Hand-over from the visit to a coal group's underground electrical department.

They want a wheeled, flameproof inspection robot for unmanned substations, to replace walking rounds. It has to read meters, find hot joints, and report gas and smoke. They'll take 60 a year, and their own fitters will maintain them below ground with hand tools.

**Site**
- Doorways and aisles limit it to 850 mm wide and 1,200 mm long. Cable racks limit it to 1,150 mm high when travelling.
- It must turn round in a 1.3 m aisle and cross 25 mm door sills.
- The handling trolley takes 325 kg.
- A magnetic strip with tags is already laid. The radio is 2.4 GHz.
- The wireless charging docks give 58 V, 8 A for 48 V machines, with the pad centred 240 mm above the floor.

**Duty**
- Patrol at 0.9 m/s, for six hours at 250 W average, then charge unattended.
- Visible and thermal views all round, and at least 80° up and down. The viewpoint must rise at least 250 mm above its travelling height.
- Allow 1.5 kg for heavier instruments later, half at each camera.

**Safety**
- Ex d [ib] I Mb to IEC 60079. Flameproof chambers are proof-tested at 10 bar.
- IP54 for everything electrical: coal dust and dripping water.
- Moving parts mustn't trap a hand. A dead robot must not block a doorway for good.

**Money**
- Works cost of about €32,000. They won't pay for tooling.

**Our side**
- We have the usual special-machine shop: machining, sheet metal, welding, coating and electrical assembly. Regular suppliers cover castings, forgings, mouldings, printed parts, gears, heat treatment, grinding and circuit boards.

---

**What the substation asks**

Three load cases size the machine: turning on the spot, climbing a sill, and 10 bar inside the chambers. I budget 255 kg, but the pieces add up to about 296 kg, so I calculate with 296.

**One tub as chassis and flameproof housing**

A frame carrying separate flameproof boxes would be easier to exchange. But two extra 412 x 210 x 6 end walls alone weigh 8 kg, before their flanges and cable glands. I use one welded S355 tub, 424 mm wide, with two bulkheads: two wheel drivers and the supply units in front, battery in the middle, the other two drivers and the controls behind.

At 1 MPa an end cover's 410 x 308 opening pushes with 126 kN. Twenty-four M10 bolts take 5.3 kN each, or 91 MPa on 58 mm². The cover's 6 mm field is stiffened by three ribs, 64 mm high. They run lengthwise so that a wrench reaches the bolts. Joint faces are 33 to 35 mm wide.

**Turning in 1.3 m**

Steered wheels scrub less, but need pivots, actuators and room beside the tub. Skid steering needs only torque, and four equal drives suit the cost aim. With friction of 0.7 and a 356 mm wheelbase, the scrub moment is 0.7 x 2,904 N x 0.178 m = 362 N m. Over a 640 mm track that is 283 N a wheel, or 47 N m at 165 mm radius.

A 400 W motor gives 1.27 N m x 50 x 0.87 = 55 N m rated, and twice that at peak. A 420 mm wheelbase would need 55 N m and leave none of the rated torque spare, so the 330 mm tyres stand only 26 mm apart. A 25 mm sill asks 726 N x 87 mm = 63 N m of a front wheel, within the peak.

An inline drive doesn't fit. Motor, brake and encoder take 145 mm, and a gearbox adds about 100, against a half-width of 212. Right-angle reducers turn the motors toward the tub's ends, raised 12° to clear the sloping belly.

**Keeping wheel loads off the reducer**

Each axle runs in two 6207 bearings in a bolted cartridge, and a gear coupling passes only torque. Scrub gives 508 N x 165 mm = 84 N m. Over 25 mm between bearing centres that is 3.4 kN, and the wheel's 726 N adds 0.9 kN at the outer bearing. A 6207's static rating is 15.3 kN, so it carries the 4.3 kN. The wheel's middle lies only 7.5 mm outside the outer bearing's centre. Behind the bearings the axle has a 25 mm cylindrical flame path.

**Raising the view without a brake**

A scissor lift has many joints to seal from coal dust. I choose a 76 mm stainless mast on a carriage, two 25 mm rods and a Tr20 x 4 screw. Mast, head and extra instruments weigh about 32 kg, or 316 N; the drive is rated at 1,000 N. The screw's lead angle is 4°, so it holds as long as friction exceeds about 0.07. A greased bronze nut can come close to that, so holding without power is to be tested; if the mast creeps, the lift motor needs a brake.

The screw stands 72 mm off the rods' plane. With bushes 65 mm long, the carriage would jam only above a friction of 65 / (2 x 72) = 0.45. A galvanised case keeps dust off screw, gears and rods. A contact mat under the lift plate trips at 20 N, stops the way down and sends the lift up again.

**Pan and tilt that hold still**

Belt drives would need brakes. Each axis gets a NEMA 17 stepper, a 2:1 spur pair and a 50:1 worm that locks itself. The tilt has to lift two lamps of about 0.8 kg, 83 mm off its axis: 1.3 N m. The extra instruments add 1.5 kg x 9.81 x 57 mm = 0.8 N m. The drive is rated at 8 N m. Pan works against inertia and seal friction, and has 10 N m.

At 11 N m peak the worm's thrust is 11 / 0.025 = 440 N. On the tilt this could bend the bracket's foot until the worm leans out of mesh, so a wing runs under the wheel to a third screw. Pan runs on 6005 bearings and tilt on 6804. A slip ring lets the pan turn without end.

**Shapes for sixty a year**

Moulds and casting patterns are ruled out by the cost aim, so nearly everything is cut, bent, welded or machined.

- **Tub:** laser-cut plate, welded and stress-relieved. The flame faces and drive seats are machined afterwards, so the plates carry 2 mm of stock.
- **Shells:** 1.5 mm DC01, laser-cut, bent, welded and powder coated.
- **Wheel ends:** turned C45, with 42CrMo4 axles. Bearing seat and flame path are cut in one chucking.
- **Head:** turned 304, polished. Arms and trunnions are bored after welding.
- **Camera cradles:** sintered PA12, because their pockets and slots would take several milling set-ups.
- **Guide skid:** 6 mm acetal, since the sensor must read strip and tags through it.

Motors, reducers, worm wheels, battery, sensors, glands and drivers are bought.

**Power, stops and leads**

A 48 V, 40 Ah battery holds 1,920 Wh; six hours at 250 W take 1,500. Either stop button opens the contactor and the head's motor feed. The gas cut-off works on the battery's own on-off input, with no software between.

Leads leave the tub through barrier glands, potted sockets and, for the antenna, a flameproof coupler. The head's cable is coiled round a tube inside the mast and stretches with the lift. Camera leads hang in free loops that follow the tilt.

**Building it and getting back in**

The tub is welded, machined and pressure-tested. Drives, battery, loaded trays and covers follow, then the lift, waist, hood and head. Nose, tail and wheels come last. For service, nose and tail slide off and the end covers free the drivers, main fuse and controls. The lift comes off in one piece.

**Check against the brief**

- **Width, length, height:** met at 749, 1,100 and 1,009 mm against 850, 1,200 and 1,150, over the disc screws, from the front stop button to the charge receiver, and over the lamps.
- **Turning in 1.3 m:** met; the tub's lip sweeps about 1.15 m.
- **25 mm sills:** met when crossed squarely. The skid clears the floor by 29 mm and lies within the front tyres' outline, so they lift it over the sill. On a steep slant the sill can pass between the tyres, and their squash and wear may then take only 4 mm.
- **325 kg:** to be weighed. The estimate is about 296 kg, 41 kg over my own budget, and any tub ribs come on top.
- **0.9 m/s:** met; 60 rpm on a 330 mm tyre is 1.04 m/s.
- **Six hours at 250 W:** met with a new battery, with 78 % of the nominal charge used. Aged to 80 % of its capacity, it has only 36 Wh to spare, so its changing age has to be worked out.
- **Strip, radio and docks:** met for position and ratings. The sensor's face is 35 mm above the strip within a 60 mm range, the antenna is for 2.4 GHz, and the receiver is centred at 240 mm. Unattended docking is to be tested. Close against the tub, the receiver's face would lie 26 mm behind the rear stop button, and a wide dock would press the button first. So the receiver stands on posts, 40 mm further out, and leads by 14 mm.
- **View:** met all round and upward, with endless pan and ±90° of tilt. Missed downward: looking ahead, the robot's own nose blocks the view beyond about 41° with the lift down and 56° with it up. Question to the buyer: may it stand further back for low targets? If not, an arm that carries the head past the nose has to be worked out; the model has none.
- **250 mm rise:** met. The lift has 300 mm between hard stops, and 284 between its switches.
- **1.5 kg of extra instruments:** met for weight by the lift and tilt drives, but the barrels have room only for modules of 50 x 54 x 84 mm. I need the instruments' sizes from the buyer; larger ones need larger barrels.
- **Meters, hot joints, gas and smoke:** cameras and sensors are fitted; reading and response are to be tested.
- **Ex marking and 10 bar:** to be tested. The charge receiver is Ex mb, which the marking asked for doesn't name; the buyer must say whether it may be added. I expect single corners of the tub's plates to reach yield at proof pressure. That is allowed if the test leaves no damage and no flame gap wider than before; otherwise the tub needs thicker plate or more ribs, at a cost in weight.
- **IP54:** to be tested on the housings; the outer shells are vented.
- **Hand trapping:** to be tested at the mat, the tyres and the head. The 26 mm gap between the tyres could catch a hand, so a fixed guard on each tub side fills it: 6 mm of steel between two 6 mm pads, with 4 mm left to each tyre. It ends where the tyres are 2 x (178 - √(165² - 105²)) = 101 mm apart, and a hand needs 100. The pads are soft, as a hard edge could shear a finger caught between two lugs. Pan and tilt have no guard. Their 11 N m peak presses with 50 N at a barrel's edge, 220 mm from the pan axis, and with 125 N at a sun shield's, 88 mm from the tilt axis. So the head's drives stop when an encoder lags by 1°, and turn back 10°. The force on a hand is still to be measured at tyres and head.
- **Dead robot:** to be tested in the narrowest doorway, where a centred robot leaves 50 mm a side to work in. The brakes have no release, so each wheel's disc and five bolts come off. The wheel then turns on its hub's pilot, and the robot is towed backwards by two eyes under the tail. Off centre, one side has less room; if a wrench doesn't fit, the brakes need a release worked from outside.
- **Hand-tool service:** met for drivers and controls. Changing the battery means removing head, hood, waist and lift, as it lies low and central. Open: can the buyer's fitters do that below ground? If not, the tub needs another way out for the battery.
- **€32,000:** not costed. Four equal drives, skid steering, stock worm wheels and tool-free processes serve it.

There is no suspension, so on an uneven floor one wheel can lose grip. How level the substations are is still to be asked; uneven floors would need a rocking axle, which isn't in the model.

The tub's proof test, the force on a hand and the buyer's answers on the downward view, instruments, marking, battery and floors hold up the release of the model that follows.

design.py (build123d, millimetres) builds the pieces and their assembly, and ends with product, the parts list, where each made piece names the folder of its shop programs. Its other words: bodies: what moves as one, the first standing still; joins: how the copies of a body hold; joints: a tree, each at 0 in the pose drawn; stops: copies that meet at the end of a range; couples: gears, screws, belts and cables; rolls: how it runs on the floor; cables: drawn only; order: each copy with the way it comes from, and how far; show: about six seconds of the product at work; along: threaded on before the wire is fixed; yearly: how many are made in a year; spec: the ratings, loads, sizes and flows of such a product; drives: what moves each axis; tools: tool points with their payload; unit: two parts of one bought reducer or screw. Part 1 of 5:

FILE: design.py
"""Wheeled flameproof mine inspection robot. The nose points to -y, the robot's left to +x."""

import math
from collections import namedtuple
from functools import cache

from build123d import *


# Running gear
TYRE_D, TYRE_W, TYRE_LUGS = 330, 100, 20
AXLE_Y, AXLE_Z, TRACK = 178, TYRE_D / 2, 640
RIM_D, RIM_T, RIM_W, DISC_D, DISC_SCREW_PCD = 224, 3, 90, 222, 184
WHEEL_TURN = 7
DRIVE_RISE = 12  # the motors rise to clear the belly

# Tub
TUB_X, TUB_Y, TUB_FLOOR, TUB_CHIN, TUB_TOP, BELLY_RISE = 212, 491, 75, 196, 291, 24
SIDE_T, BELLY_T, BELLY_R = 6, 6, 14
FRAME_X, FRAME_Y = 240, 520
FRAME_T, COVER_T, FACE_STOCK = 10, 8, 2  # flame faces are milled after welding and stress relief, from plate so much thicker
END_FIELD_T, BATTERY_FIELD_T = 6, 12  # the covers within their flame faces
BULKHEAD_Y, END_OPENING_Y, COVER_SPLIT_Y = 108, (176, 484), 140
BOLT_X, BOLT_PITCH, BOLT_Y0, BATTERY_BOLT_Y = 225, 70, 155, 127
LIP_SCREW_Y, LIP_SCREW_Z = (285, 445), 296
BUTTON_X, BUTTON_Z, BUTTON_BOSS, BUTTON_PCD = -160, 245, (64, 10), 50
TOW_EYE, TOW_EYE_D, TOW_EYE_RIM = (465, 158), 22, 14  # under the tail, for a 16 mm shackle
LEDGE_W, LEDGE_L, LEDGE_Z, LEDGE_Y, LEDGE_SCREW_X, LEDGE_SCREW_Y = 20, 190, 234, 340, 192, 70
# Nothing crosses over the battery: its own leads come in at the corners, and those that run through pass beside it, under the ledges, or below it
LANE_X, WALL_Z, LANE_Z, LAN_AT, MAIN_X = 185, 264, 222, (30, 101), -30
COVER_GLANDS, COVER_POWER_GLAND = [(-84, 228), (-64, 195), (64, 195)], (84, 228)
FLOOR_GLAND_X, TAIL_GLAND_Z, BREATHER_AT = 28, 228, (-100, 91)
GLAND_WAY, GLAND_BOSS_L = {16: 26, 20: 30}, 12  # by a gland's thread, the hole that its boss is welded into; the boss gives it seven full threads
# Ribs for the 1 MPa proof test
RIB_T, RIB_H, RIB_X, KEEL_H, KEEL_TOP, BAR_W, BAR_T = 6, 64, 140, 60, 211, 50, 10
STIFFENER_X, FLOOR_RIB_H, WALL_RIB_H, SLOPE_RIB = 105, 25, 22, (128, 28)  # the last: how far up the slope, and how high
TUB_IN = TUB_X - SIDE_T
KNEE_Y = TUB_Y - (TUB_CHIN - TUB_FLOOR) / math.tan(math.radians(BELLY_RISE))
JOINT_Z = TUB_TOP + FRAME_T
COVER_Z = JOINT_Z + COVER_T
BOSS_Z, BOSS_D = 320, 20  # top of the bosses on the covers
BOSS_H = BOSS_Z - COVER_Z
BOX_AT, BOX_EAR, BOX_H = (70, -330), 45, 40  # junction box

# Wheel end, measured outward from the tub's side
SEAT_D, SEAT_T, SEAT_BODY_D, SEAT_IN, SEAT_WEB, SPIGOT_D, SPIGOT_END = 176, 17, 100, -15, 6, 82, -2.5
CARTRIDGE_FLANGE_D, CARTRIDGE_FACE, CARTRIDGE_PCD, CARTRIDGE_D, CARTRIDGE_END, CAP_PCD = 156, 25, 136, 94, 112, 83
REDUCER_D, PILOT_D, REDUCER_PCD, REDUCER_RATIO, REDUCER_CORNER = 80, 60, 70, 50, -122  # the flange of an 80 mm planetary gearbox
MOTOR_TORQUE, MOTOR_RPM, REDUCER_EFFICIENCY = 1.27, 3000, 0.87
WHEEL_TORQUE = round(MOTOR_TORQUE * REDUCER_RATIO * REDUCER_EFFICIENCY)
COUPLING_END, FLAME_D, FLAME_GAP, BEARING_AT, BEARING_GAP = 39, 42, 0.25, 67, 8
AXLE_BEARING = (35, 72, 17)  # 6207
HUB_NOSE_D, HUB_D, HUB_BACK, HUB_FACE, HUB_PCD, HUB_PILOT_D, WEB_T, DISC_POST = 45, 122, 130, 140, 100, 60, 4, 12
KEY, KEY_AT = (8, 7, 20), (26, 123)  # DIN 6885 A
BEARING_END = BEARING_AT + 2 * AXLE_BEARING[2] + BEARING_GAP
WHEEL_MID = TRACK / 2 - TUB_X

# Shells, on their inner faces
SHEET = 1.5
LIP_Z, LEDGE_TOP = 290, 319.5
WALL_X, WALL_Y, DECK_X, DECK_Y = 227, 503, 198, 467
NOSE_Z, TAIL_Z = (448, 461, 489), (382, 382, 410)  # top of the end wall, top of the side walls, deck
WAIST_Y, WAIST_X, WAIST_KNEE_Z, FLANK_X, FLANK_Z, FOOT_X = 90, 251, 422, 320, 465, 188
BAND_X, BAND_Y, BAND_Z, BAND_TOP = 178, 156, 493, 548
PILLAR_X, PILLAR_Y = 279, 43
REAR_PLAN = ((212, 175), (257, 210), (257, 250))
LIFT_WAY = (150, 138)  # opening for the lift in nose and soffit
WAIST_BOSS = (200, 76)
HATCH_X, HATCH_Z = 215, 405  # the rear cover comes out through the waist's back, under the tail
HOOD_X, HOOD_Y, HOOD_SKIRT, HOOD_KNEE, HOOD_TOP_X, HOOD_TOP, HOOD_R = 326, 96, 527, 580, 242, 716, 24
FACE_Y, BROW_X, BROW_Y, BROW_Z, BROW_ROOT, BROW_R, ARCH_Z = 120, 172, 162, 573, 599, 40, 544
GRILLE_AT, GRILLE_D = (174, -55), 108
POD_X, POD_Y, POD_Z, RANGER_Z = 43.5, (-523, -383), (456, 512.5), 482
RANGER_EAR, RANGER_WAY, TAIL_RANGER_Z = 35, (29.5, 16.5), 357  # a second ranger looks astern, for backing onto the charger
POD_SCREW_Y, TAB_X, TAB_Z, TAB_W = -514, 236, (394, 437), 15
SPEAKER_Z, SPEAKER_D, SPEAKER_SCREW, PORT_X, PORT_Z, PORT_D = 378, 74, 40, 171, 395, 35
NAME_PLATE, MARK_PLATE, PLATE_T = (-102, -268, 100, 64), (87, -271, 80, 56), 1  # centre and size
RIVET_HOLE = 2.3
POST_W, POST_Y, POST_FOOT = 27, 222, 70
TALL_POST, SHORT_POST = (52, 80, 823, 8), (-22, 59, 764, 20)  # x, depth, top, chamfer
DETECTOR_Z, SMOKE_Z = 706, 721
ANTENNA_AT, ANTENNA_TOP = (240, 232), 848
BUMPER_X, BUMPER_Y, BUMPER_Z, BUMPER_T, BUMPER_SCREW = 163, -393, (74, 134), 3, (10, -381)
GUIDE, GUIDE_Y, GUIDE_SCREW_X, GUIDE_SOCKET = (200, 36, 19), -195, 70, 10  # the guide sensor lies under the floor, between the front wheels
# Its face is 35 over the strip, for a range of 60; its skid lies within the front tyres' outline, so that they lift it over a sill
GUIDE_T, SKID_BLOCK, SKID_SCREW, SKID_RAMP, SKID_R, GUIDE_THREAD = 6, (16, 40, 40), (110, 11), 35, 20, 12
GUIDE_Z = TUB_FLOOR - SKID_BLOCK[2]

# Lift
STROKE, LIFT_T, ROD_X, ROD_D, POCKET = 300, 12, 75, 25, 3
SCREW_Y, SCREW_LEAD, LIFT_GEAR = -72, 4, (2, 37)  # Tr20 x 4; module and teeth
LIFT_BEARING = (12, 28, 8)  # 6001
CARRIAGE_Z, BUSH_D, NUT_PCD, MAST_D, MAST_T, MAST_PCD, GUIDE_D = 372, 35, 44, 76.1, 3, 40, 88
GUIDE_FLANGE_D, GUIDE_PCD, MAST_SEAL_D, HEAD_SEAL_D = 116, 102, 52, 142
LIFT_BOSS, HOOD_SCREW, MOTOR_BOLT, MOTOR_SPACER = (150, 60), (55, 45), (34, 34), 24
MOTOR_FLANGE, MOTOR_PILOT, MOTOR_PLATE_T, SPACER_SPIGOT = 40, (50, 3), 5, (9, 3)
MOTOR_TERMINAL = (36, 54, 90)  # the housing of the motor's two plugs: its diameter, how far it reaches ahead, and its height over the flange
LIFT_PINS, PIN, SCREW_FLOAT = [(LIFT_BOSS[0], 0), (-LIFT_BOSS[0], 20)], (6, 16), 1  # dowels ISO 2338; the screw's upper bearing floats
PLUG_PILOT, PLUG_NECK, PLUG_SPIGOT = 4, 14, 6  # in the lift plate, between plate and weld, and in the mast
COIL_TUBE_D, COIL_TUBE_T, COIL_TOP, COIL_R, HEAD_LEAD_D, CLIP_AT = 35, 1.5, 640, 25, 8, (46, 45)
SPINE_Y, SPINE_W, SPINE_T, SPINE_SCREW_X = 62, 68, 3, 22
BASE_TOP, LIFT_TOP_Z = BOSS_Z + LIFT_T, HOOD_TOP - LIFT_T
MOTOR_X, MOTOR_FACE = -LIFT_GEAR[0] * LIFT_GEAR[1], MOTOR_SPACER + MOTOR_PLATE_T
CASE_X, CASE_Y, CASE_T, CASE_BACK_T, CASE_LAP = (-118, 104), (-116, SPINE_Y + SPINE_T), 0.8, 1, (20, 40)  # the dust case, inside; where its halves overlap
CASE_SEAL, CASE_GAP, CASE_SCREW_Z, GREASE_Z = (6, 3), 2, (400, 650), CARRIAGE_Z - 5  # the foam strips; the gap at the case's edges squeezes them by a third
SCRAPER, MAT, MAT_LEAD = (84, 4), (120, 216, 3), (-40, 85)  # diameters and thickness of the mast's scraper and of the contact mat under the lift plate

# Head
PLATE_Z, PLATE_D, PLATE_H, FLANGE_D, FLANGE_T, FLANGE_PCD, FLANGE_TURN = 722, 220, 10, 200, 6, 176, -20
BASE_D, COLLAR_D, COLLAR_Z, BASE_H = 138, 152, (58, 74), 80
EARTH_AT, TEST_PLUG_AT, SEAM = (-15, 66), (-90, 52), (22, 1.3, 0.3)  # angle and height on the base; under the cap, width and depth
COLUMN_D, COLUMN_BORE, COLUMN_Z, COLUMN_TOP, CAP_D, CAP_THREAD, CAP_BORE = 150, 140, 830, 960, 176, 142, 126
TILT_Z, CAMERA_X, ARM_D, ARM_X = 897, 167, 42, (62, 106)
BARREL_D, BARREL_BORE, BARREL_L, BARREL_THREAD, WINDOW_D = 92, 80, 114, 82, 46
LAMP_D, LAMP_THREAD, LAMP_Y, LAMP_REACH, LAMP_LEAN, NECK_D = 58, 48, (-24, 30), 86, 16, 18
SHIELD_R, SHIELD_ARC, SHIELD_Y, SHIELD_T = 70, 45, (-74, 55), 2
WIPER_AT, WIPER_SWING = 33, 98
# Inside the head
PAN_BEARING, TILT_BEARING, WORM_BEARING = (25, 47, 12), (20, 32, 7), (6, 19, 6)  # 6005, 6804, F626
DECK_UNDER, SLEEVE_D, SLEEVE_Z, PAN_BEARING_Z, FLOOR_Z, SPINDLE_PCD = 768, 60, 780, (785, 806), 833, 44
SHAFT_D, SHAFT_BORE, TILT_BORE, SHAFT_X, ENCODER = 20, 12.5, 12, 126, (34, 7)
WORM_D, WORM_L, WORM_TEETH, SPUR_TEETH = 14, 20, 50, (22, 44)  # module 1
BRACKET_T, BRACKET_HALF, BRACKET_BACK, SPUR_Z, NEMA17_HOLES = 4, 24, 20, 28, 31
TILT_WORM_X, BOARD_POST, BOARD_POST_H, HEAD_BOARD_D = -30, (56, 20), 113, 128
WING_TOP, WING_REACH, WING_SCREW = -10, 70, (-7.5, 62)  # the tilt bracket's wing runs under the wheel to a third screw; from the worm's centre
MESH_SET, PAN_KEY, LOCK_NUT = 0.6, (6, 4, 14), (32, 6)  # each bracket slides so far either way to set its worm's mesh; DIN 6885-3; KM4
HEAD_WAY = (-16, 32, -10, 38)  # the leads rise through this opening in the head board, and are plugged from above
HEAD_PLUGS = {"slip ring": (8, HEAD_WAY[2], 90), "visible camera": (HEAD_WAY[1], 2, 180), "thermal camera": (HEAD_WAY[1], 26, 180),
              "pan motor": (-6, HEAD_WAY[3], 270), "tilt motor": (HEAD_WAY[0], 3, 0), "pan encoder": (HEAD_WAY[0], 20, 0),
              "tilt encoder": (10, HEAD_WAY[3], 270)}  # each socket's mouth, and the way it faces
WORM_CENTRES, SPUR_CENTRES = (WORM_D + WORM_TEETH) / 2, sum(SPUR_TEETH) / 2
WORM_LEAD = math.pi
BASE_Z = PLATE_Z + PLATE_H

# Electrics in the tub
BATTERY, BATTERY_PLAY, PAD, STRAP_T = (350, 204, 145), 0.8, (60, 30, 4), 2  # the pads are 6 thick when free
TRAY_T, TRAY_X, TRAY_Y, BAY_X, BAY_Y, EAR_PITCH = 6, 200, (215, 455), 135, (272, 397), 92
TRAY_SLOT_Y, UNIT_L, STRIP, NARROW_BAY_X = 335, 70, 5, -80
CONTROL_BOARD, CONTROL_HOLES, CONTROL_POST_H = (120, 90), (110, 80), 8
CONTROL_PLUGS = {"bus": (-36, -42), "left driver": (57, 0), "right driver": (-57, 0), "computer": (-12, 42), "network": (22, 42), "head": (28, -42),
                 "rear stop": (57, 22)}
TRAY_Z = LEDGE_Z + BELLY_T
TRAY_TOP = TRAY_Z + TRAY_T

SIGNS = (1, -1)
UP, DOWN, LEFT, RIGHT, AHEAD, BACK = (0, 0, 1), (0, 0, -1), (1, 0, 0), (-1, 0, 0), (0, -1, 0), (0, 1, 0)
PITCH = {2: 0.4, 3: 0.5, 4: 0.7, 5: 0.8, 6: 1, 8: 1.25, 10: 1.5}  # ISO metric coarse
CLEAR = {3: 3.4, 4: 4.5, 5: 5.5, 6: 6.6, 8: 9, 10: 11}  # ISO 273 medium
ON_FLOOR = (Align.CENTER, Align.CENTER, Align.MIN)


# ---------------------------------------------------------------- sketches and features

def frame(origin, z, x=None):
    """A place whose z points the given way."""
    return Plane(origin, x_dir=x, z_dir=z).location


def circle_of(count, pcd, start=0):
    return [polar(pcd / 2, start + 360 * k / count) for k in range(count)]


def corners(x, y):
    return [(a * x, b * y) for a in SIGNS for b in SIGNS]


def mirrored(half):
    """An outline that is symmetric about the y axis, from its +x half."""
    return list(half) + [(-p[0], *p[1:]) for p in reversed(half) if p[0]]


def outline(points):
    """A face through corners (x, y) or (x, y, radius)."""
    if sum(a[0] * b[1] - a[1] * b[0] for a, b in zip(points, [*points[1:], points[0]])) < 0:
        points = points[::-1]
    face = Face(Wire.make_polygon([p[:2] for p in points]))
    for x, y, radius in (p for p in points if len(p) > 2):
        face = face.fillet_2d(radius, [face.vertices().sort_by_distance((x, y, 0))[0]])
    return face


def lathe_face(steps):
    """The half section of a turned piece, from corners (diameter, z) or (diameter, z, chamfer); a negative chamfer is a radius."""
    spots, points = [Vector(s[0] / 2, s[1]) for s in steps], []
    for k, (step, here) in enumerate(zip(steps, spots)):
        size = step[2] if len(step) > 2 else 0
        if size > 0:
            points += [tuple(here + (other - here).normalized() * size)[:2] for other in (spots[k - 1], spots[(k + 1) % len(spots)])]
        else:
            points.append((here.X, here.Y, -size) if size else (here.X, here.Y))
    return Plane.XZ * outline(points)


def ring_section(bore, outside, z0, z1, edge=0):
    return lathe_face([(bore, z0, edge if bore else 0), (outside, z0, edge), (outside, z1, edge), (bore, z1, edge if bore else 0)])


def slot(a, b, width):
    """A round-ended slot between two centres."""
    a, b = Vector(a), Vector(b)
    way = (b - a).normalized() * (width / 2)
    side = Vector(way.Y, -way.X)
    return Face(Wire([Edge.make_line(a + side, b + side), Edge.make_three_point_arc(b + side, b + way, b - side),
                      Edge.make_line(b - side, a - side), Edge.make_three_point_arc(a - side, a - way, a + side)]))


def discs(points, diameter):
    return [Pos(*p) * Face(Wire.make_circle(diameter / 2)) for p in points]


def window(x0, x1, y0, y1, radius):
    return outline([(x0, y0, radius), (x1, y0, radius), (x1, y1, radius), (x0, y1, radius)])


def pierce(plane, faces, reach=SHEET + 0.5):
    """Cuts faces through the sheet that lies on a plane."""
    extrude([plane * f for f in faces], reach, both=True, mode=Mode.SUBTRACT)


def block(x0, x1, y0, y1, z0, z1, radius=0, mode=Mode.ADD):
    face = window(x0, x1, y0, y1, radius) if radius else outline([(x0, y0), (x1, y0), (x1, y1), (x0, y1)])
    extrude(Pos(0, 0, z0) * face, z1 - z0, dir=UP, mode=mode)


def rod(origin, way, diameter, length, mode=Mode.ADD):
    extrude(Plane(origin, z_dir=way) * discs([(0, 0)], diameter)[0], length, mode=mode)


def drilled(at, along, diameter, depth, **more):
    """A drilled hole; depth is that of the full diameter."""
    return dict(at=list(at), along=list(along), d=diameter, depth=depth, **more)


def tapped(at, along, size, depth, blind=False, pitch=None):
    """A metric thread, through a wall that thick or blind to that depth."""
    lead = pitch or PITCH[size]
    return drilled(at, along, round(size - lead + 0.001, 1), depth + 3 * lead * blind, tap=size, tap_depth=depth, pitch=lead, blind=blind)


def sunk(at, along, size, depth):
    """A clearance hole for an ISO 10642 head."""
    return drilled(at, along, CLEAR[size], depth, countersink=round(2.24 * size + 0.1, 1))


def pin_hole(at, depth, tight=False, **more):
    """A reamed hole from above for a dowel, which is pressed into a tight one and slides in the other."""
    return drilled(at, DOWN, PIN[0] - 0.2, depth, ream=PIN[0] + 0.02 * (not tight), **more)


def drill(holes):
    cuts = []
    for h in holes:
        d, depth, mouth = h.get("ream", h["d"]), h["depth"], h.get("countersink")
        if h.get("blind"):
            bottom = [(h["tap"], 0), (h["tap"], h["tap_depth"]), (d, h["tap_depth"])] if "tap" in h else [(d, 0)]
            steps = [(0, 0), *bottom, (d, depth), (0, depth + 0.3 * d)]
        elif mouth:
            steps = [(0, 0), (mouth, 0), (d, (mouth - d) / 2), (d, depth), (0, depth)]
        else:
            steps = [(0, 0), (h.get("tap", d), 0), (h.get("tap", d), depth), (0, depth)]
        cuts.append(Plane(h["at"], z_dir=h["along"]) * Solid.revolve(lathe_face(steps), 360, Axis.Z))
    add(cuts, mode=Mode.SUBTRACT)


def gear_outline(module, teeth, backlash, addendum=1):
    """Involute teeth of 20 degrees; one tooth lies on +x."""
    pitch, alpha = module * teeth / 2, math.radians(20)
    base, tip, root = pitch * math.cos(alpha), pitch + addendum * module, pitch - 1.25 * module
    involute = lambda r: math.tan(a := math.acos(min(base / r, 1))) - a
    half = lambda r: math.degrees((math.pi * module / 2 - backlash) / (2 * pitch) + involute(pitch) - involute(r))
    edges = []
    for k in range(teeth):
        at = lambda r, side, step=0: polar(r, 360 * (k + step) / teeth + side * half(r))
        edges += [Edge.make_three_point_arc(at(root, -1), at(pitch, -1), at(tip, -1)), Edge.make_three_point_arc(at(tip, -1), at(tip, 0), at(tip, 1)),
                  Edge.make_three_point_arc(at(tip, 1), at(pitch, 1), at(root, 1)), Edge.make_three_point_arc(at(root, 1), at(root, 0, 0.5), at(root, -1, 1))]
    return Face(Wire(edges))


# A bent sheet: its path (u, v) or (u, v, inner radius) in a plane, with the metal to the left, and span(u, v), its two edges along the plane's normal.
Fold = namedtuple("Fold", "plane path span thickness radius", defaults=(SHEET, SHEET))
Bend = namedtuple("Bend", "start end centre angle radius")


def bends_of(fold):
    """For each point of the path, where the flats on either side end, and the bend between them."""
    spots = [Vector(*p[:2]) for p in fold.path]
    found = [Bend(spots[0], spots[0], None, 0, 0)]
    for before, here, after, given in zip(spots, spots[1:], spots[2:], fold.path[1:]):
        a, b = (here - before).normalized(), (after - here).normalized()
        angle, radius = math.degrees(math.atan2(a.cross(b).Z, a.dot(b))), given[2] if len(given) > 2 else fold.radius
        skin = radius + fold.thickness * (angle > 0)
        back = skin * math.tan(math.radians(abs(angle)) / 2)
        centre = here - a * back + Vector(-a.Y, a.X) * math.copysign(skin, angle)
        found.append(Bend(here - a * back, here + b * back, centre, angle, radius) if abs(angle) > 0.01 else Bend(here, here, None, 0, 0))
    return found + [Bend(spots[-1], spots[-1], None, 0, 0)]


def folded(fold):
    """The solid of a bent sheet: its flats, and a true radius at each bend."""
    bends, solids, lift = bends_of(fold), [], lambda p, w: Vector(p.X, p.Y, w)

    def edges_at(bend, spot):
        if bend.radius > 10:
            return fold.span(spot.X, spot.Y)
        a, b = fold.span(bend.start.X, bend.start.Y), fold.span(bend.end.X, bend.end.Y)
        return max(a[0], b[0]), min(a[1], b[1])

    for a, b in zip(bends, bends[1:]):
        (a0, a1), (b0, b1), way = edges_at(a, a.end), edges_at(b, b.start), (b.start - a.end).normalized()
        metal = Vector(-way.Y, way.X) * fold.thickness
        solids.append(Solid.extrude(Face(Wire.make_polygon([lift(a.end, a0), lift(b.start, b0), lift(b.start, b1), lift(a.end, a1)])), metal))
        if b.angle:
            axis, strip = Axis(b.centre, (0, 0, math.copysign(1, b.angle))), lambda w0, w1, more=0: Wire.make_polygon(
                [lift(b.start - metal * more, w0), lift(b.start - metal * more, w1), lift(b.start + metal * (1 + more), w1),
                 lift(b.start + metal * (1 + more), w0)])
            turns = [abs(b.angle) * k / 6 for k in range(7)]
            spans = [edges_at(b, b.centre + (b.start - b.centre).rotate(Axis.Z, math.copysign(t, b.angle))) for t in turns]
            if all(math.dist(s, spans[0]) < 1e-6 for s in spans):
                solids.append(Solid.revolve(Face(strip(b0, b1)), abs(b.angle), axis))
            else:
                wide = Solid.revolve(Face(strip(min(s[0] for s in spans) - 1, max(s[1] for s in spans) + 1)), abs(b.angle), axis)
                solids += (wide & Solid.make_loft([strip(*s, 1).rotate(axis, t) for s, t in zip(spans, turns)])).solids()
    return fold.plane * solids[0].fuse(*solids[1:]).clean()


def between(x, *points):
    """The value at x on straight lines through (x, value) points; level beyond their ends."""
    for (x0, v0), (x1, v1) in zip(points, points[1:]):
        if x <= x1:
            return v0 + (v1 - v0) * max(x - x0, 0) / (x1 - x0)
    return points[-1][1]


def both_ways(half):
    return -half, half


def upright(a, b):
    """The upright plane from a to b in plan: x along it from a, y up, normal to the right."""
    return Plane((*a, 0), x_dir=(b[0] - a[0], b[1] - a[1], 0), z_dir=(b[1] - a[1], a[0] - b[0], 0))


# ---------------------------------------------------------------- standard parts

def hexagon(across):
    return outline(circle_of(6, across / math.cos(math.pi / 6)))


def shank(d, length, top=0):
    tip = min(0.12 * d, 0.6)
    return [(0, -length), (d - 2 * tip, -length), (d, tip - length), (d, top)]


HEX = {3: (5.5, 2, 2.4), 4: (7, 2.8, 3.2), 6: (10, 4, 3), 8: (13, 5.3, 6.8), 10: (16, 6.4, 8.4), 12: (18, 7.5, 6)}  # across flats, head, nut
SPRING_WASHER, DOG, DOG_IN = (18.1, 2.2), (3.5, 2.5), 1.8
COVER_BOLT_L, BAR_BOLT_L, GLAND_L = 30, 20, 30
SOCKET_HEX, PLUG, HEAD_PLUG = 6, (12, 8, 15, 28, 30), (20, 14, 28, 54, 36)  # a plug's thread and its length, the plug's diameter and height, its outlet


@cache
def hex_bolt(d, length):  # ISO 4017
    with BuildPart() as bolt:
        revolve(lathe_face([*shank(d, length), (0, 0)]), Axis.Z)
        extrude(hexagon(HEX[d][0]), HEX[d][1])
    return bolt.part


@cache
def washer_bolt(length):  # M10 with a captive spring washer, ISO 10644
    with BuildPart() as bolt:
        revolve(lathe_face([*shank(10, length - SPRING_WASHER[1]), (SPRING_WASHER[0], 0), SPRING_WASHER, (0, SPRING_WASHER[1])]), Axis.Z)
        extrude(Pos(0, 0, SPRING_WASHER[1]) * hexagon(HEX[10][0]), HEX[10][1])
    return bolt.part


def make_cover_bolt():
    return washer_bolt(COVER_BOLT_L)


def make_bar_bolt():  # for the blind holes over the bolt bars
    return washer_bolt(BAR_BOLT_L)


@cache
def dog_screw(length):  # ISO 4028, M5
    diameter, reach = DOG
    with BuildPart() as screw:
        revolve(lathe_face([(0, -length), (diameter, -length), (diameter, reach - length), (5, reach - length, 0.4), (5, 0), (0, 0)]), Axis.Z)
        extrude(hexagon(2.5), -2.5, mode=Mode.SUBTRACT)
    return screw.part


def dog_seat(at, along):
    """The blind hole in a shaft for a set screw's dog."""
    return drilled(at, along, DOG[0], DOG_IN, blind=True)


@cache
def socket_screw(kind, d, length):
    """ISO 4762 cap, ISO 7380 button, ISO 10642 countersunk and ISO 4026 set screws."""
    cap, button = {3: 5.5, 4: 7, 5: 8.5, 6: 10, 8: 13}[d], {3: 5.7, 4: 7.6, 5: 9.5, 6: 10.5, 8: 14}[d]
    steps, key, depth = {
        "ISO4762": ([*shank(d, length), (cap, 0), (cap, d, 0.1 * d), (0, d)], 0.8 * d, 0.55 * d),
        "ISO7380": ([*shank(d, length), (button, 0), (button, 0.08 * d), (0.8 * button, 0.35 * d), (0.45 * button, 0.55 * d), (0, 0.55 * d)], 0.6 * d,
                    0.35 * d),
        "ISO10642": ([*shank(d, length, -0.62 * d), (2.24 * d, 0), (0, 0)], 0.6 * d, 0.44 * d),
        "ISO4026": ([*shank(d, length), (0, 0)], 0.5 * d, 0.5 * d)}[kind]
    with BuildPart() as screw:
        revolve(lathe_face(steps), Axis.Z)
        extrude(Pos(0, 0, steps[-1][1]) * hexagon(key), -depth, mode=Mode.SUBTRACT)
    return screw.part


@cache
def hex_nut(d):  # ISO 4032; M6 and M12 thin, ISO 4035
    with BuildPart() as nut:
        extrude(hexagon(HEX[d][0]), HEX[d][2])
        rod((0, 0, 0), UP, d, HEX[d][2], Mode.SUBTRACT)
    return nut.part


@cache
def standoff(d, height, across):
    """A hexagon standoff with a stud below and a thread above."""
    with BuildPart() as post:
        extrude(hexagon(across), height)
        revolve(lathe_face([*shank(d, 6), (0, 0)]), Axis.Z)
        rod((0, 0, height), DOWN, d, min(8, height - 1), Mode.SUBTRACT)
    return post.part


@cache
def turned(*steps):
    with BuildPart() as piece:
        revolve(lathe_face(steps), Axis.Z)
    return piece.part


def ring(bore, outside, width):
    return turned((bore, 0), (outside, 0), (outside, width), (bore, width))


def inner_ring(bore, outside, width):
    return ring(bore, bore + 0.32 * (outside - bore), width)


def outer_ring(bore, outside, width, flange=0):
    race = bore + 0.32 * (outside - bore) + 0.1
    lip = [(outside, width - 1.5), (flange, width - 1.5), (flange, width)] if flange else [(outside, width, 0.3)]
    return turned((race, 0), (outside, 0, 0.3), *lip, (race, width))


def lip_seal(bore, outside, width):  # DIN 3760 A
    return turned((bore, 0), (bore + 3, 0), (bore + 3, width - 1.5), (outside - 3, width - 1.5), (outside - 3, 0), (outside, 0), (outside, width),
                  (bore, width))


@cache
def o_ring(bore, cord):
    with BuildPart() as seal:
        Torus((bore + cord) / 2, cord / 2)
    return seal.part


@cache
def feather_key(width, height, length):  # DIN 6885 A, along z, its foot on x = 0
    with BuildPart() as key:
        extrude(Plane.YZ * slot((0, (width - length) / 2), (0, (length - width) / 2), width), height)
    return key.part


@cache
def entry(size, across, bore):
    """A flameproof fitting with an M16 or M20 x 1.5 entry thread, IEC 60423: hexagon body, then a hexagon nut."""
    with BuildPart() as fitting:
        revolve(lathe_face([*shank(size, GLAND_BOSS_L), (size, GLAND_L), (0, GLAND_L)]), Axis.Z)
        extrude(hexagon(across), 10)
        extrude(Pos(0, 0, 14) * hexagon(across), GLAND_L - 16)
        if bore:
            rod((0, 0, GLAND_L), DOWN, bore, GLAND_L + GLAND_BOSS_L, Mode.SUBTRACT)
    return fitting.part


def make_gland():  # for leads of 3 to 8.5
    return entry(16, 20, 8.5)


def make_power_gland():  # for leads of 6.5 to 14
    return entry(20, 24, 14)


def make_antenna_coupler():  # lets only intrinsically safe radio power out
    return entry(20, 24, 0)


@cache
def feed_through(across, nose, reach):
    """A socket whose pins are potted in a flameproof M16 x 1.5 body: a low hexagon, then the nose that its plug screws onto."""
    with BuildPart() as socket:
        revolve(lathe_face([*shank(16, GLAND_BOSS_L), (nose, 0), (nose, SOCKET_HEX + reach, 0.5), (0, SOCKET_HEX + reach)]), Axis.Z)
        extrude(hexagon(across), SOCKET_HEX)
    return socket.part


@cache
def angled_plug(nose, reach, diameter, height, outlet):
    """A keyed plug with its coupling nut; it stands on its socket's axis, and its lead leaves along x."""
    foot = SOCKET_HEX + 1
    with BuildPart() as plug:
        revolve(lathe_face([(nose, foot), (diameter, foot, 0.5), (diameter, SOCKET_HEX + reach + 2, 0.5), (diameter - 2, SOCKET_HEX + reach + 2),
                            (diameter - 2, height, -2), (0, height), (0, SOCKET_HEX + reach), (nose, SOCKET_HEX + reach)]), Axis.Z)
        rod((0, 0, height - diameter / 2), LEFT, diameter - 5, outlet)
    return plug.part


def make_bushing():  # M12 x 1 socket, IEC 61076-2-101
    return feed_through(20, *PLUG[:2])


def make_plug():
    return angled_plug(*PLUG)


def make_receptacle():  # for the head's cable, which is not intrinsically safe
    return feed_through(24, *HEAD_PLUG[:2])


def make_head_plug():
    return angled_plug(*HEAD_PLUG)


def make_breather():  # M20 x 1.5; a sintered disc stops the flame and lets the cells' gas out
    with BuildPart() as breather:
        revolve(lathe_face([*shank(20, BATTERY_FIELD_T), (0, 0)]), Axis.Z)
        extrude(hexagon(24), 12)
        rod((0, 0, 12), DOWN, 17, 2, Mode.SUBTRACT)
    return breather.part


# ---------------------------------------------------------------- nose and tail (the tail is the nose's section, lower and turned round)

def end_reach(z, heights):
    return between(z, (heights[0], WALL_Y), (heights[2], DECK_Y))


def deck_wrap(heights, start):
    """Lip, ledge, side wall and chamfer on both sides, and the deck between them."""
    half = [(FRAME_X, LIP_Z), (FRAME_X, LEDGE_TOP), (WALL_X, LEDGE_TOP), *[(WALL_X, z) for z in sorted(set(heights[:2]))], (DECK_X, heights[2])]
    return Fold(Plane.XZ, mirrored(half)[::-1], lambda x,
                z: (start, min(between(abs(x), (WALL_X, WALL_Y), (FRAME_X, FRAME_Y)), FRAME_Y if z <= heights[0] else end_reach(z, heights))))


def deck_end(heights):
    """Lip, ledge, end wall and slope."""
    slope = [(-end_reach(z, heights), z) for z in sorted(set(heights))]
    width = lambda y, z: min(between(-y, (WALL_Y, WALL_X), (FRAME_Y, FRAME_X)),
                             FRAME_X if z <= heights[1] else between(z, (heights[1], WALL_X), (heights[2], DECK_X)))
    return Fold(Plane.YZ, [(-FRAME_Y, LIP_Z), (-FRAME_Y, LEDGE_TOP), (-WALL_Y, LEDGE_TOP), *slope], lambda y, z: both_ways(width(y, z)))


NOSE_WRAP, TAIL_WRAP = deck_wrap(NOSE_Z, WAIST_Y + SHEET), deck_wrap(TAIL_Z, REAR_PLAN[2][1] + SHEET)
NOSE_END, TAIL_END = deck_end(NOSE_Z), deck_end(TAIL_Z)
NOSE_FACE = Plane.XZ.offset(WALL_Y)
SPEAKER_SCREWS = [(x, SPEAKER_Z + z) for x, z in corners(SPEAKER_SCREW, SPEAKER_SCREW)]
MIKE_EARS, PROBE_EARS = [(25 * s, -27) for s in SIGNS], circle_of(4, 22)
MIKE_SCREWS, PROBE_SCREWS = [(PORT_X + x, PORT_Z + z) for x, z in MIKE_EARS], [(x - PORT_X, PORT_Z + z) for x, z in PROBE_EARS]


def plate_rivets(plate):
    return [(plate[0] + x, plate[1] + y) for x, y in corners(plate[2] / 2 - 5, plate[3] / 2 - 5)]


def lip_holes():
    for s in SIGNS:
        pierce(Plane.YZ.offset(s * FRAME_X), discs([(-y, LIP_SCREW_Z) for y in LIP_SCREW_Y], CLEAR[4]))


def make_nose_wrap():
    with BuildPart() as wrap:
        add(folded(NOSE_WRAP))
        lip_holes()
        pierce(Plane.XY.offset(NOSE_Z[2]),
               [window(-LIFT_WAY[0], LIFT_WAY[0], -LIFT_WAY[1], 0, 10), *discs(plate_rivets(NAME_PLATE) + plate_rivets(MARK_PLATE), RIVET_HOLE)])
    return wrap.part


TAB_SCREWS = [(TAB_X, z) for z in TAB_Z]


def make_nose_tab():  # the nose's rear edge is screwed to the waist through it
    x0, x1, z0, z1 = WALL_X + SHEET, WALL_X + SHEET + TAB_W, TAB_Z[0] - 12, TAB_Z[1] + 12
    with BuildPart() as tab:
        extrude(outline([(x0, z0), (x1, z0, 4), (x1, z1, 4), (x0, z1)]), SHEET)
        pierce(Plane.XY, discs(TAB_SCREWS, CLEAR[4]))
    return tab.part


def make_tail_wrap():
    with BuildPart() as wrap:
        add(folded(TAIL_WRAP))
        lip_holes()
    return wrap.part


def make_nose_end():
    with BuildPart() as end:
        add(folded(NOSE_END))
        pierce(NOSE_FACE, [*discs([(0, SPEAKER_Z)], SPEAKER_D), *discs([(PORT_X, PORT_Z)], PORT_D), *discs([(-PORT_X, PORT_Z)], 8),
                           *discs(SPEAKER_SCREWS + MIKE_SCREWS, CLEAR[4]), *discs(PROBE_SCREWS, CLEAR[3])])
        slope = Plane((0, -end_reach(RANGER_Z - 10, NOSE_Z), RANGER_Z - 10), x_dir=LEFT, z_dir=(0, NOSE_Z[0] - NOSE_Z[2], WALL_Y - DECK_Y))
        pierce(slope, discs([(0, 0)], 20))  # the ranger's lead
    return end.part


def ranger_way(z):
    return window(*both_ways(RANGER_WAY[0]), z - RANGER_WAY[1], z + RANGER_WAY[1], 2)


TAIL_HOLES = [drilled((s * RANGER_EAR, -WALL_Y - SHEET, TAIL_RANGER_Z), BACK, 4.2, SHEET) for s in SIGNS]  # for M3 clinch nuts


def make_tail_end():
    with BuildPart() as end:
        add(folded(TAIL_END))
        pierce(NOSE_FACE, [ranger_way(TAIL_RANGER_Z)])
        drill(TAIL_HOLES)
    return end.part


def deck_plate(plate):
    with BuildPart() as sign:
        extrude(window(*both_ways(plate[2] / 2), *both_ways(plate[3] / 2), 3), PLATE_T)
        pierce(Plane.XY, discs(plate_rivets((0, 0, *plate[2:])), RIVET_HOLE))
    return sign.part


def make_name_plate():
    return deck_plate(NAME_PLATE)


def make_mark_plate():
    return deck_plate(MARK_PLATE)


SLOPE_SKIN = SHEET * math.hypot(1, (WALL_Y - DECK_Y) / (NOSE_Z[2] - NOSE_Z[0]))  # the slope's thickness, measured level
POD_SEAT_Y, POD_DECK_Z = -end_reach(POD_Z[0], NOSE_Z) - SLOPE_SKIN, NOSE_Z[2] + SHEET
POD_WRAP = Fold(Plane.YZ, [(POD_SEAT_Y - SHEET, POD_Z[0]), (POD_Y[0], POD_Z[0]), (POD_Y[0], POD_Z[1]), (POD_Y[1], POD_Z[1]), (POD_Y[1], POD_DECK_Z)], lambda y,
                z: both_ways(POD_X))
POD_HOLES = [*[drilled((s * RANGER_EAR, POD_Y[0] - SHEET, RANGER_Z), BACK, 4.2, SHEET) for s in SIGNS],
             drilled((0, POD_SCREW_Y, POD_Z[0] - SHEET), UP, 4.2, SHEET)]  # for M3 clinch nuts: the ranger's two, and the drain screw's


def make_pod_wrap():
    with BuildPart() as pod:
        add(folded(POD_WRAP))
        pierce(Plane.XZ.offset(-POD_Y[0]), [ranger_way(RANGER_Z)])
        drill(POD_HOLES)
    return pod.part


def make_pod_side():
    with BuildPart() as side:
        crest = POD_SEAT_Y + (POD_DECK_Z - POD_Z[0]) * (WALL_Y - DECK_Y) / (NOSE_Z[2] - NOSE_Z[0])
        extrude(outline([(POD_SEAT_Y, POD_Z[0]), (POD_Y[0], POD_Z[0], SHEET), (POD_Y[0], POD_Z[1], SHEET), (POD_Y[1], POD_Z[1], SHEET), (POD_Y[1], POD_DECK_Z),
                         (crest, POD_DECK_Z)]), SHEET)
    return side.part


# ---------------------------------------------------------------- waist

UNDER_BAND = BAND_Z - SHEET
WAIST_PROFILE = [(WAIST_X, BOSS_Z + SHEET), (WAIST_X, WAIST_KNEE_Z), (FLANK_X, FLANK_Z)]
FLANK = Fold(Plane.XZ, [(FLANK_X, BAND_TOP), *WAIST_PROFILE[::-1], (FOOT_X, BOSS_Z + SHEET)], lambda x, z: both_ways(WAIST_Y))
BAND = Fold(Plane.XY, mirrored([(FLANK_X, -WAIST_Y), (BAND_X, -BAND_Y)]), lambda x, y: (BAND_Z, BAND_TOP))
UNDERSIDE_SKIN = SHEET * math.hypot(1, (FLANK_Z - WAIST_KNEE_Z) / (FLANK_X - WAIST_X))
PILLAR = Fold(Plane.XY, [(WAIST_X + SHEET, PILLAR_Y), (PILLAR_X, PILLAR_Y), (PILLAR_X, -PILLAR_Y), (WAIST_X + SHEET, -PILLAR_Y)],
              lambda x, y: (BOSS_Z, between(x, (WAIST_X, WAIST_KNEE_Z), (FLANK_X, FLANK_Z)) - UNDERSIDE_SKIN))
REAR_WALL_H = UNDER_BAND - LEDGE_TOP
REAR_WALL = Fold(Plane.XY, [(HATCH_X, REAR_PLAN[2][1]), *REAR_PLAN[::-1], (REAR_PLAN[0][0], WAIST_Y + SHEET)], lambda x, y: both_ways(REAR_WALL_H / 2))
POST_LEADS = [(post[0], POST_Y + 14) for post in (TALL_POST, SHORT_POST)]
BAND_EDGE = [(FLANK_X, WAIST_Y), (FLANK_X, WAIST_Y + SHEET), (BAND_X, BAND_Y + SHEET)]


def make_flank():
    with BuildPart() as flank:
        add(folded(FLANK))
        pierce(Plane.YZ.offset(FLANK_X), [slot((s * (30 + 15 * k), 502), (s * (12 + 15 * k), 523), 6) for s in SIGNS for k in range(4)])
        pierce(Plane.XY.offset(BOSS_Z), discs([(WAIST_BOSS[0], s * WAIST_BOSS[1]) for s in SIGNS], 7.5))
    return flank.part


def make_gusset():
    with BuildPart() as gusset:
        extrude(outline([(REAR_PLAN[0][0], BOSS_Z + SHEET), *WAIST_PROFILE, (FLANK_X, UNDER_BAND), (REAR_PLAN[0][0], UNDER_BAND)]), SHEET)
    return gusset.part


GUSSET_HOLES = [drilled((*p, SHEET), DOWN, 5.4, SHEET) for p in TAB_SCREWS]  # for M4 clinch nuts


def make_front_gusset():
    with BuildPart() as gusset:
        add(make_gusset())
        drill(GUSSET_HOLES)
    return gusset.part


def make_pillar():
    with BuildPart() as pillar:
        add(folded(PILLAR))
    return pillar.part


def make_band():
    with BuildPart() as band:
        add(folded(BAND))
        pierce(Plane.XZ.offset(BAND_Y), [slot((s * (46 + 21 * k), 508), (s * (14 + 21 * k), 539), 7) for s in SIGNS for k in range(6)])
        mesh = [(20 + 10.5 * (k + row % 2 / 2), 499 + 5.5 * row) for row in range(6) for k in range(12 - row % 2)]
        for s in SIGNS:
            pierce(upright((s * BAND_X, -BAND_Y), (s * FLANK_X, -WAIST_Y)), discs(mesh, 5))
    return band.part


def make_soffit():
    with BuildPart() as soffit:
        extrude(outline(mirrored([(*LIFT_WAY, 10), (LIFT_WAY[0], WAIST_Y), *BAND_EDGE])), SHEET)
    return soffit.part


def make_mid_deck():
    with BuildPart() as deck:
        wall = [(x + SHEET, y) for x, y in REAR_PLAN[:2]] + [(REAR_PLAN[2][0] + SHEET, REAR_PLAN[2][1] + SHEET, 3)]
        meet = (wall[0][0], between(wall[0][0], BAND_EDGE[2], BAND_EDGE[1]))
        extrude(outline(mirrored([*BAND_EDGE[:2], meet, *wall])), SHEET)
        pierce(Plane.XY, [*discs([ANTENNA_AT], 12.5), *discs(POST_LEADS, 14)])
    return deck.part


def make_corner_floor():  # shuts the rear wall where it overhangs the tub
    with BuildPart() as floor:
        _, (x1, y1), (_, y2) = REAR_PLAN
        y0 = between(FRAME_X, *REAR_PLAN[:2]) - 2
        extrude(outline([(FRAME_X, y0), (x1 + SHEET, y1 - 1), (x1 + SHEET, y2 + SHEET, 3), (FRAME_X, y2 + SHEET)]), SHEET)
    return floor.part


def make_rear_panel():
    with BuildPart() as panel:
        extrude(outline(mirrored([(DECK_X, HATCH_Z), (HATCH_X, HATCH_Z - 17), (HATCH_X, UNDER_BAND)])), SHEET)
    return panel.part


def make_rear_wall():
    with BuildPart() as wall:
        add(folded(REAR_WALL))
    return wall.part


def post_profile(post):
    _, depth, top, bevel = post
    return [(POST_Y, BAND_Z), (POST_Y, top), (POST_Y + depth - bevel, top), (POST_Y + depth, top - bevel)]


TALL_FRONT, SHORT_FRONT = (Fold(Plane.YZ, post_profile(post), lambda y, z: both_ways(POST_W / 2)) for post in (TALL_POST, SHORT_POST))
SENSOR_EAR = 20


def post_front(fold, height, lead):
    with BuildPart() as front:
        add(folded(fold))
        pierce(Plane.XZ.offset(-POST_Y), discs([(0, height + s * SENSOR_EAR) for s in SIGNS], CLEAR[3]) + discs([(0, height)] * lead, 10))
    return front.part


def post_side(post, rows):
    with BuildPart() as side:
        foot, *top, end = post_profile(post)
        back = REAR_PLAN[2][1] + SHEET  # its foot hooks over the waist's rear edge
        heel = [(end[0], BAND_Z), (back + 10, BAND_Z - POST_FOOT), (back, BAND_Z - POST_FOOT), (back, BAND_Z)]
        extrude(outline([foot, *[(*p, SHEET) for p in top], end, *heel]), SHEET)
        pierce(Plane.XY, [slot((POST_Y + 14, post[2] - 26 - 22 * k), (end[0] - 14, post[2] - 26 - 22 * k - 0.8 * post[1]), 5) for k in range(rows)])
    return side.part


def make_tall_post_front():
    return post_front(TALL_FRONT, DETECTOR_Z, True)


def make_short_post_front():
    return post_front(SHORT_FRONT, SMOKE_Z, False)


def make_tall_post_side():
    return post_side(TALL_POST, 6)


def make_short_post_side():
    return post_side(SHORT_POST, 4)


# ---------------------------------------------------------------- hood

def cheek_x(y):
    return between(abs(y), (HOOD_Y, HOOD_X), (BROW_Y, BROW_X))


def shoulder_x(z):
    return between(z, (HOOD_KNEE, HOOD_X), (HOOD_TOP, HOOD_TOP_X))


CHEEK_TIP = cheek_x(FACE_Y), between(cheek_x(FACE_Y), (HOOD_TOP_X, HOOD_TOP), (HOOD_X, HOOD_KNEE))
HOOD_WRAP = Fold(Plane.XZ, mirrored([(HOOD_X, HOOD_SKIRT), (HOOD_X, HOOD_KNEE), CHEEK_TIP, (HOOD_TOP_X, HOOD_TOP, HOOD_R)])[::-1],
                 lambda x, z: both_ways(between(abs(x), (CHEEK_TIP[0], FACE_Y), (HOOD_X, HOOD_Y))))

HOOD_FACE = Fold(Plane.YZ, [(-BROW_Y, HOOD_SKIRT), (-BROW_Y, BROW_Z), (-FACE_Y, BROW_ROOT, BROW_R), (-FACE_Y, CHEEK_TIP[1]), (-FACE_Y, HOOD_TOP)],
                 lambda y, z: both_ways(min(cheek_x(y), shoulder_x(z))))


def make_hood_wrap():
    with BuildPart() as hood:
        add(folded(HOOD_WRAP))
        grille = [p for p in [(9 * (i + j % 2 / 2), 7.8 * j) for i in range(-7, 8) for j in range(-7, 8)] if math.hypot(*p) < GRILLE_D / 2 - 2]
        pierce(Plane.XY.offset(HOOD_TOP), [*discs([(0, 0)], GUIDE_FLANGE_D + 2), *discs(corners(*HOOD_SCREW), 6), *discs([MAT_LEAD], 9),
                                           *discs([(s * GRILLE_AT[0] + x, GRILLE_AT[1] + y) for s in SIGNS for x, y in grille], 4)])
    return hood.part


def make_hood_rest():  # carries a lean on the hood into the flank's top edge
    with BuildPart() as rest:
        extrude(outline([(HOOD_X, -60), (HOOD_X, 60), (HOOD_X - 12, 60, 4), (HOOD_X - 12, -60, 4)]), 3)
    return rest.part


def make_hood_face():
    with BuildPart() as face:
        add(folded(HOOD_FACE))
        fillet(face.edges().filter_by(Axis.Y).group_by(Axis.Z)[-1], HOOD_R)
        with BuildSketch(mode=Mode.PRIVATE) as arch:
            with BuildLine():
                crown = ThreePointArc((-BROW_X + 6, HOOD_SKIRT), (0, ARCH_Z), (BROW_X - 6, HOOD_SKIRT))
                Polyline(crown @ 1, (BROW_X, HOOD_SKIRT - 5), (-BROW_X, HOOD_SKIRT - 5), crown @ 0)
            make_face()
        pierce(Plane.XZ.offset(BROW_Y), arch.sketch_local.faces())
    return face.part


def make_hood_cheek():
    run = math.hypot(HOOD_X - BROW_X, BROW_Y - HOOD_Y)
    along = lambda y, z: (between(abs(y), (HOOD_Y, run), (BROW_Y, 0)) + 0.2, z - 0.2)
    sweep = bends_of(HOOD_FACE)[2]
    with BuildPart() as cheek:
        with BuildSketch():
            with BuildLine():
                arch = ThreePointArc((6, HOOD_SKIRT), (run / 2, ARCH_Z), (run - 6, HOOD_SKIRT))
                brow = Spline([along(*tuple(sweep.centre + (sweep.start - sweep.centre).rotate(Axis.Z, sweep.angle * k / 8))[:2]) for k in range(9)])
                Polyline(arch @ 1, (run, HOOD_SKIRT), (run, HOOD_KNEE), along(FACE_Y, CHEEK_TIP[1] - 0.3), brow @ 1)
                Polyline(brow @ 0, (0, BROW_Z - 0.3), (0, HOOD_SKIRT), arch @ 0)
            make_face()
        extrude(amount=SHEET)
    return cheek.part


# ---------------------------------------------------------------- bumper, and the guide sensor's skid behind it

def on_belly(down, x=0):
    """A place on the outside of the belly's front slope, so far down it from the bumper's shelf; z points outward."""
    dy, dz = polar(1, -BELLY_RISE)
    start = -TUB_Y + (TUB_CHIN - BUMPER_Z[1]) * dy / -dz
    return Plane((x, start + dy * down, BUMPER_Z[1] + dz * down), x_dir=LEFT, z_dir=(0, dz, -dy))


BUMPER_HOLES = [tapped((s * BUMPER_SCREW[0], BUMPER_SCREW[1], BUMPER_Z[1]), DOWN, 4, BUMPER_T) for s in SIGNS]
SHELF_END = on_belly(0).origin.Y
BUMPER = Fold(Plane.YZ, [tuple(on_belly(45).origin)[1:], (SHELF_END, BUMPER_Z[1]), *[(BUMPER_Y, BUMPER_Z[1] - drop) for drop in (0, 9, 10, 20)],
                         (BUMPER_Y, BUMPER_Z[0])],
              lambda y, z: both_ways(between(y, (BUMPER_Y + 7, 128), (SHELF_END - 2, 85)) if y > BUMPER_Y + 1 else between(BUMPER_Z[1] - z, (9, 128),
                      (10, BUMPER_X - 12), (20, BUMPER_X))),
              BUMPER_T, BUMPER_T + 1)


def make_bumper():
    with BuildPart() as bumper:
        add(folded(BUMPER))
        fillet(bumper.edges().filter_by(Axis.Y).group_by(Axis.Z)[0], 12)
        low, high = BUMPER_Z[0] + 8, BUMPER_Z[0] + 35
        pierce(Plane.XZ.offset(-BUMPER_Y), [slot((s * (32 + 16 * k), low), (s * (8 + 16 * k), high), 5) for s in SIGNS for k in range(8)], BUMPER_T)
        drill(BUMPER_HOLES)
    return bumper.part


GUIDE_SCREWS, SKID_SCREWS = [(s * GUIDE_SCREW_X, 0) for s in SIGNS], corners(*SKID_SCREW)
GUIDE_PLATE_HOLES = [sunk((*p, -GUIDE_T), UP, 5, GUIDE_T) for p in GUIDE_SCREWS + SKID_SCREWS]
SKID_BLOCK_HOLES = [tapped((0, s * SKID_SCREW[1], 0), UP, 5, GUIDE_THREAD, blind=True) for s in SIGNS]
SKID_FLAT = SKID_BLOCK[1] / 2 + 7
SKID_TIPS = [(s * (SKID_FLAT + rise / math.tan(math.radians(SKID_RAMP))), rise) for s, rise in ((1, 38), (-1, 42))]  # the front one ends level with the bumper's lower edge
SKID = Fold(Plane.YZ, [SKID_TIPS[0], (SKID_FLAT, 0), (-SKID_FLAT, 0), SKID_TIPS[1]], lambda y, z: both_ways(SKID_SCREW[0] + 10), GUIDE_T, SKID_R)


def make_guide_plate():  # a skid of antistatic acetal with a hot-bent ramp at each end; the sensor reads strip and tags through it
    with BuildPart() as plate:
        add(folded(SKID))
        drill(GUIDE_PLATE_HOLES)
    return plate.part


def make_skid_block():  # welded under the floor, so that no screw pierces it
    with BuildPart() as pad:
        Box(*SKID_BLOCK, align=ON_FLOOR)
        drill(SKID_BLOCK_HOLES)
    return pad.part


# ---------------------------------------------------------------- flameproof tub

TUB_PROFILE = mirrored([(TUB_Y, TUB_TOP), (TUB_Y, TUB_CHIN), (KNEE_Y, TUB_FLOOR)])[::-1]
BELLY = Fold(Plane.YZ, TUB_PROFILE, lambda y, z: both_ways(TUB_IN), BELLY_T, BELLY_R)
FLOOR_Z_IN = TUB_FLOOR + BELLY_T
CHARGER_EARS, CHARGER_Z = [(-95, 0), (95, 0)], 240
CHARGER_OUT = 40  # the receiver stands so far off the tub, and meets a wide dock 14 before the stop button does
GUARD_PAD = (50, 158, 105, 4)  # between the tyres: where it starts and ends off the tub's side, half its height, and its gap to the tyre
BUTTONS_AT = [(BUTTON_X, -1), (-BUTTON_X, 1), (BUTTON_X, 1)]
BELLY_HOLES = [*[drilled((x, e * TUB_Y, BUTTON_Z), (0, -e, 0), 24, BELLY_T) for x, e in BUTTONS_AT],
               drilled((FLOOR_GLAND_X, GUIDE_Y, TUB_FLOOR), UP, GLAND_WAY[16], BELLY_T), drilled((MAIN_X, TUB_Y, TAIL_GLAND_Z), AHEAD, GLAND_WAY[16], BELLY_T)]
END_MID = sum(END_OPENING_Y) / 2
CROSS_BOLT_X = [BOLT_PITCH * (k - 2.5) for k in range(6)]
END_BOLTS = ([(s * BOLT_X, BOLT_Y0 + BOLT_PITCH * k) for s in SIGNS for k in range(6)]
             + [(x, y) for x in CROSS_BOLT_X for y in (BOLT_Y0, BOLT_Y0 + 5 * BOLT_PITCH)])
BATTERY_BOLTS = [(s * BOLT_X, BATTERY_BOLT_Y * k / 2) for s in SIGNS for k in range(-2, 3)] + [(x, s * BATTERY_BOLT_Y) for x in CROSS_BOLT_X for s in SIGNS]
FRAME_BOLTS = END_BOLTS + [(x, -y) for x, y in END_BOLTS] + BATTERY_BOLTS
BAR_BOLTS = [(x, y) for x, y in FRAME_BOLTS if abs(x) < TUB_IN and abs(y) < TUB_Y]
COVER_BOLTS = [p for p in FRAME_BOLTS if p not in BAR_BOLTS]
LIP_SCREWS = [(s, e * y) for e in SIGNS for s in SIGNS for y in LIP_SCREW_Y]
BULKHEAD_GLANDS = {16: [(LANE_X, WALL_Z), (-LANE_X, LANE_Z), LAN_AT], 20: [(-LANE_X, WALL_Z), (LANE_X, LANE_Z)]}
GLAND_BOSS_HOLES = {size: [tapped((0, 0, GLAND_BOSS_L), DOWN, size, GLAND_BOSS_L, pitch=1.5)] for size in GLAND_WAY}
BREATHER_HOLES = [tapped((*BREATHER_AT, COVER_T), DOWN, 20, BATTERY_FIELD_T, pitch=1.5)]
BAR_POCKETS, BAR_POCKET_DEPTH = [(x, y) for x in CROSS_BOLT_X for y in (BATTERY_BOLT_Y, BOLT_Y0)], 4  # flat-bottomed: 6 of wall, where IEC 60079-1 asks 3.4
LEDGE_HOLES = [tapped((LEDGE_SCREW_X, s * LEDGE_SCREW_Y, BELLY_T), DOWN, 5, BELLY_T) for s in SIGNS]
BOSS_HOLES = [tapped((0, 0, BOSS_H), DOWN, 6, BOSS_H)]
PIN_BOSS_HOLES = [pin_hole((0, 0, BOSS_H), BOSS_H, True)]
CHARGE_POST_L = BOSS_H + CHARGER_OUT
CHARGE_POST_HOLES = [tapped((0, 0, CHARGE_POST_L), DOWN, 6, 12, blind=True)]
BUTTON_SCREWS = circle_of(4, BUTTON_PCD, 45)
BUTTON_HOLES = [tapped((0, 0, BUTTON_BOSS[1]), DOWN, 20, BUTTON_BOSS[1], pitch=1.5),
                *[tapped((*p, BUTTON_BOSS[1]), DOWN, 3, 6, blind=True) for p in BUTTON_SCREWS]]
REDUCER_BOLTS, CARTRIDGE_BOLTS = circle_of(4, REDUCER_PCD, 45), circle_of(6, CARTRIDGE_PCD)
SEAT_HOLES = ([drilled((*p, SEAT_IN + SEAT_WEB), DOWN, CLEAR[6], SEAT_WEB) for p in REDUCER_BOLTS]
              + [tapped((*p, SEAT_T), DOWN, 8, 10, blind=True) for p in CARTRIDGE_BOLTS])
SEAT_BORES = ((SPIGOT_D, SEAT_T - SEAT_IN - SEAT_WEB), (PILOT_D, SEAT_T - SEAT_IN + 0.5))  # diameter and depth; bored and faced after welding

BATTERY_OPENING_Y = both_ways(BULKHEAD_Y - 1)
SEAL_CORD, SEAL_GROOVE, SEAL_OUT = 2.4, (3, 1.85), 3.5  # the groove's width and depth, and its middle beyond the opening, before the flame path


def opening(room, more=0):
    return window(*both_ways(TUB_IN - 1 + more), room[0] - more, room[1] + more, 5 + more)


def seal_groove(room):
    width, depth = SEAL_GROOVE
    extrude(opening(room, SEAL_OUT + width / 2) - opening(room, SEAL_OUT - width / 2), depth, dir=UP, mode=Mode.SUBTRACT)


def ring_groove(diameter, z):
    width, depth = SEAL_GROOVE
    revolve(ring_section(diameter - width, diameter + width, z, z + depth), Axis.Z, mode=Mode.SUBTRACT)


@cache
def cover_seal(room):
    path = Pos(0, 0, SEAL_GROOVE[1] / 2) * opening(room, SEAL_OUT).outer_wire()
    with BuildPart() as seal:
        sweep(Plane(path @ 0, z_dir=path % 0) * discs([(0, 0)], SEAL_CORD)[0], path)
    return seal.part


def make_belly():
    with BuildPart() as belly:
        add(folded(BELLY))
        drill(BELLY_HOLES)
    return belly.part


def make_tub_side():
    (y, z), ear = TOW_EYE, TOW_EYE_D / 2 + TOW_EYE_RIM
    with BuildPart() as side:
        extrude(outline([p if p[1] == TUB_TOP else (*p, BELLY_R + BELLY_T) for p in TUB_PROFILE]), SIDE_T)
        extrude(outline([(y + ear, z - ear, ear - 1), (y + ear, TUB_TOP - 60), (y - 4 * ear, TUB_TOP - 60), (y - 4 * ear, z - ear + 12),
                         (y - ear, z - ear, 60)]), SIDE_T)
        pierce(Plane.XY, discs([(s * AXLE_Y, AXLE_Z) for s in SIGNS], SEAT_BODY_D + 0.2) + discs([TOW_EYE], TOW_EYE_D), SIDE_T)
    return side.part


def make_bulkhead():
    with BuildPart() as wall:
        block(-TUB_IN, TUB_IN, FLOOR_Z_IN, TUB_TOP, 0, BELLY_T)
        pierce(Plane.XY, [hole for size, row in BULKHEAD_GLANDS.items() for hole in discs(row, GLAND_WAY[size])], BELLY_T)
    return wall.part


def make_bolt_bar():  # welded under the frame, it makes blind the bolt holes that lie over a chamber
    with BuildPart() as bar:
        block(-TUB_IN, TUB_IN, BULKHEAD_Y + BELLY_T, BULKHEAD_Y + BELLY_T + BAR_W, -BAR_T, 0)
        pierce(Plane.XY, discs(BAR_POCKETS, CLEAR[10]), BAR_POCKET_DEPTH)
    return bar.part
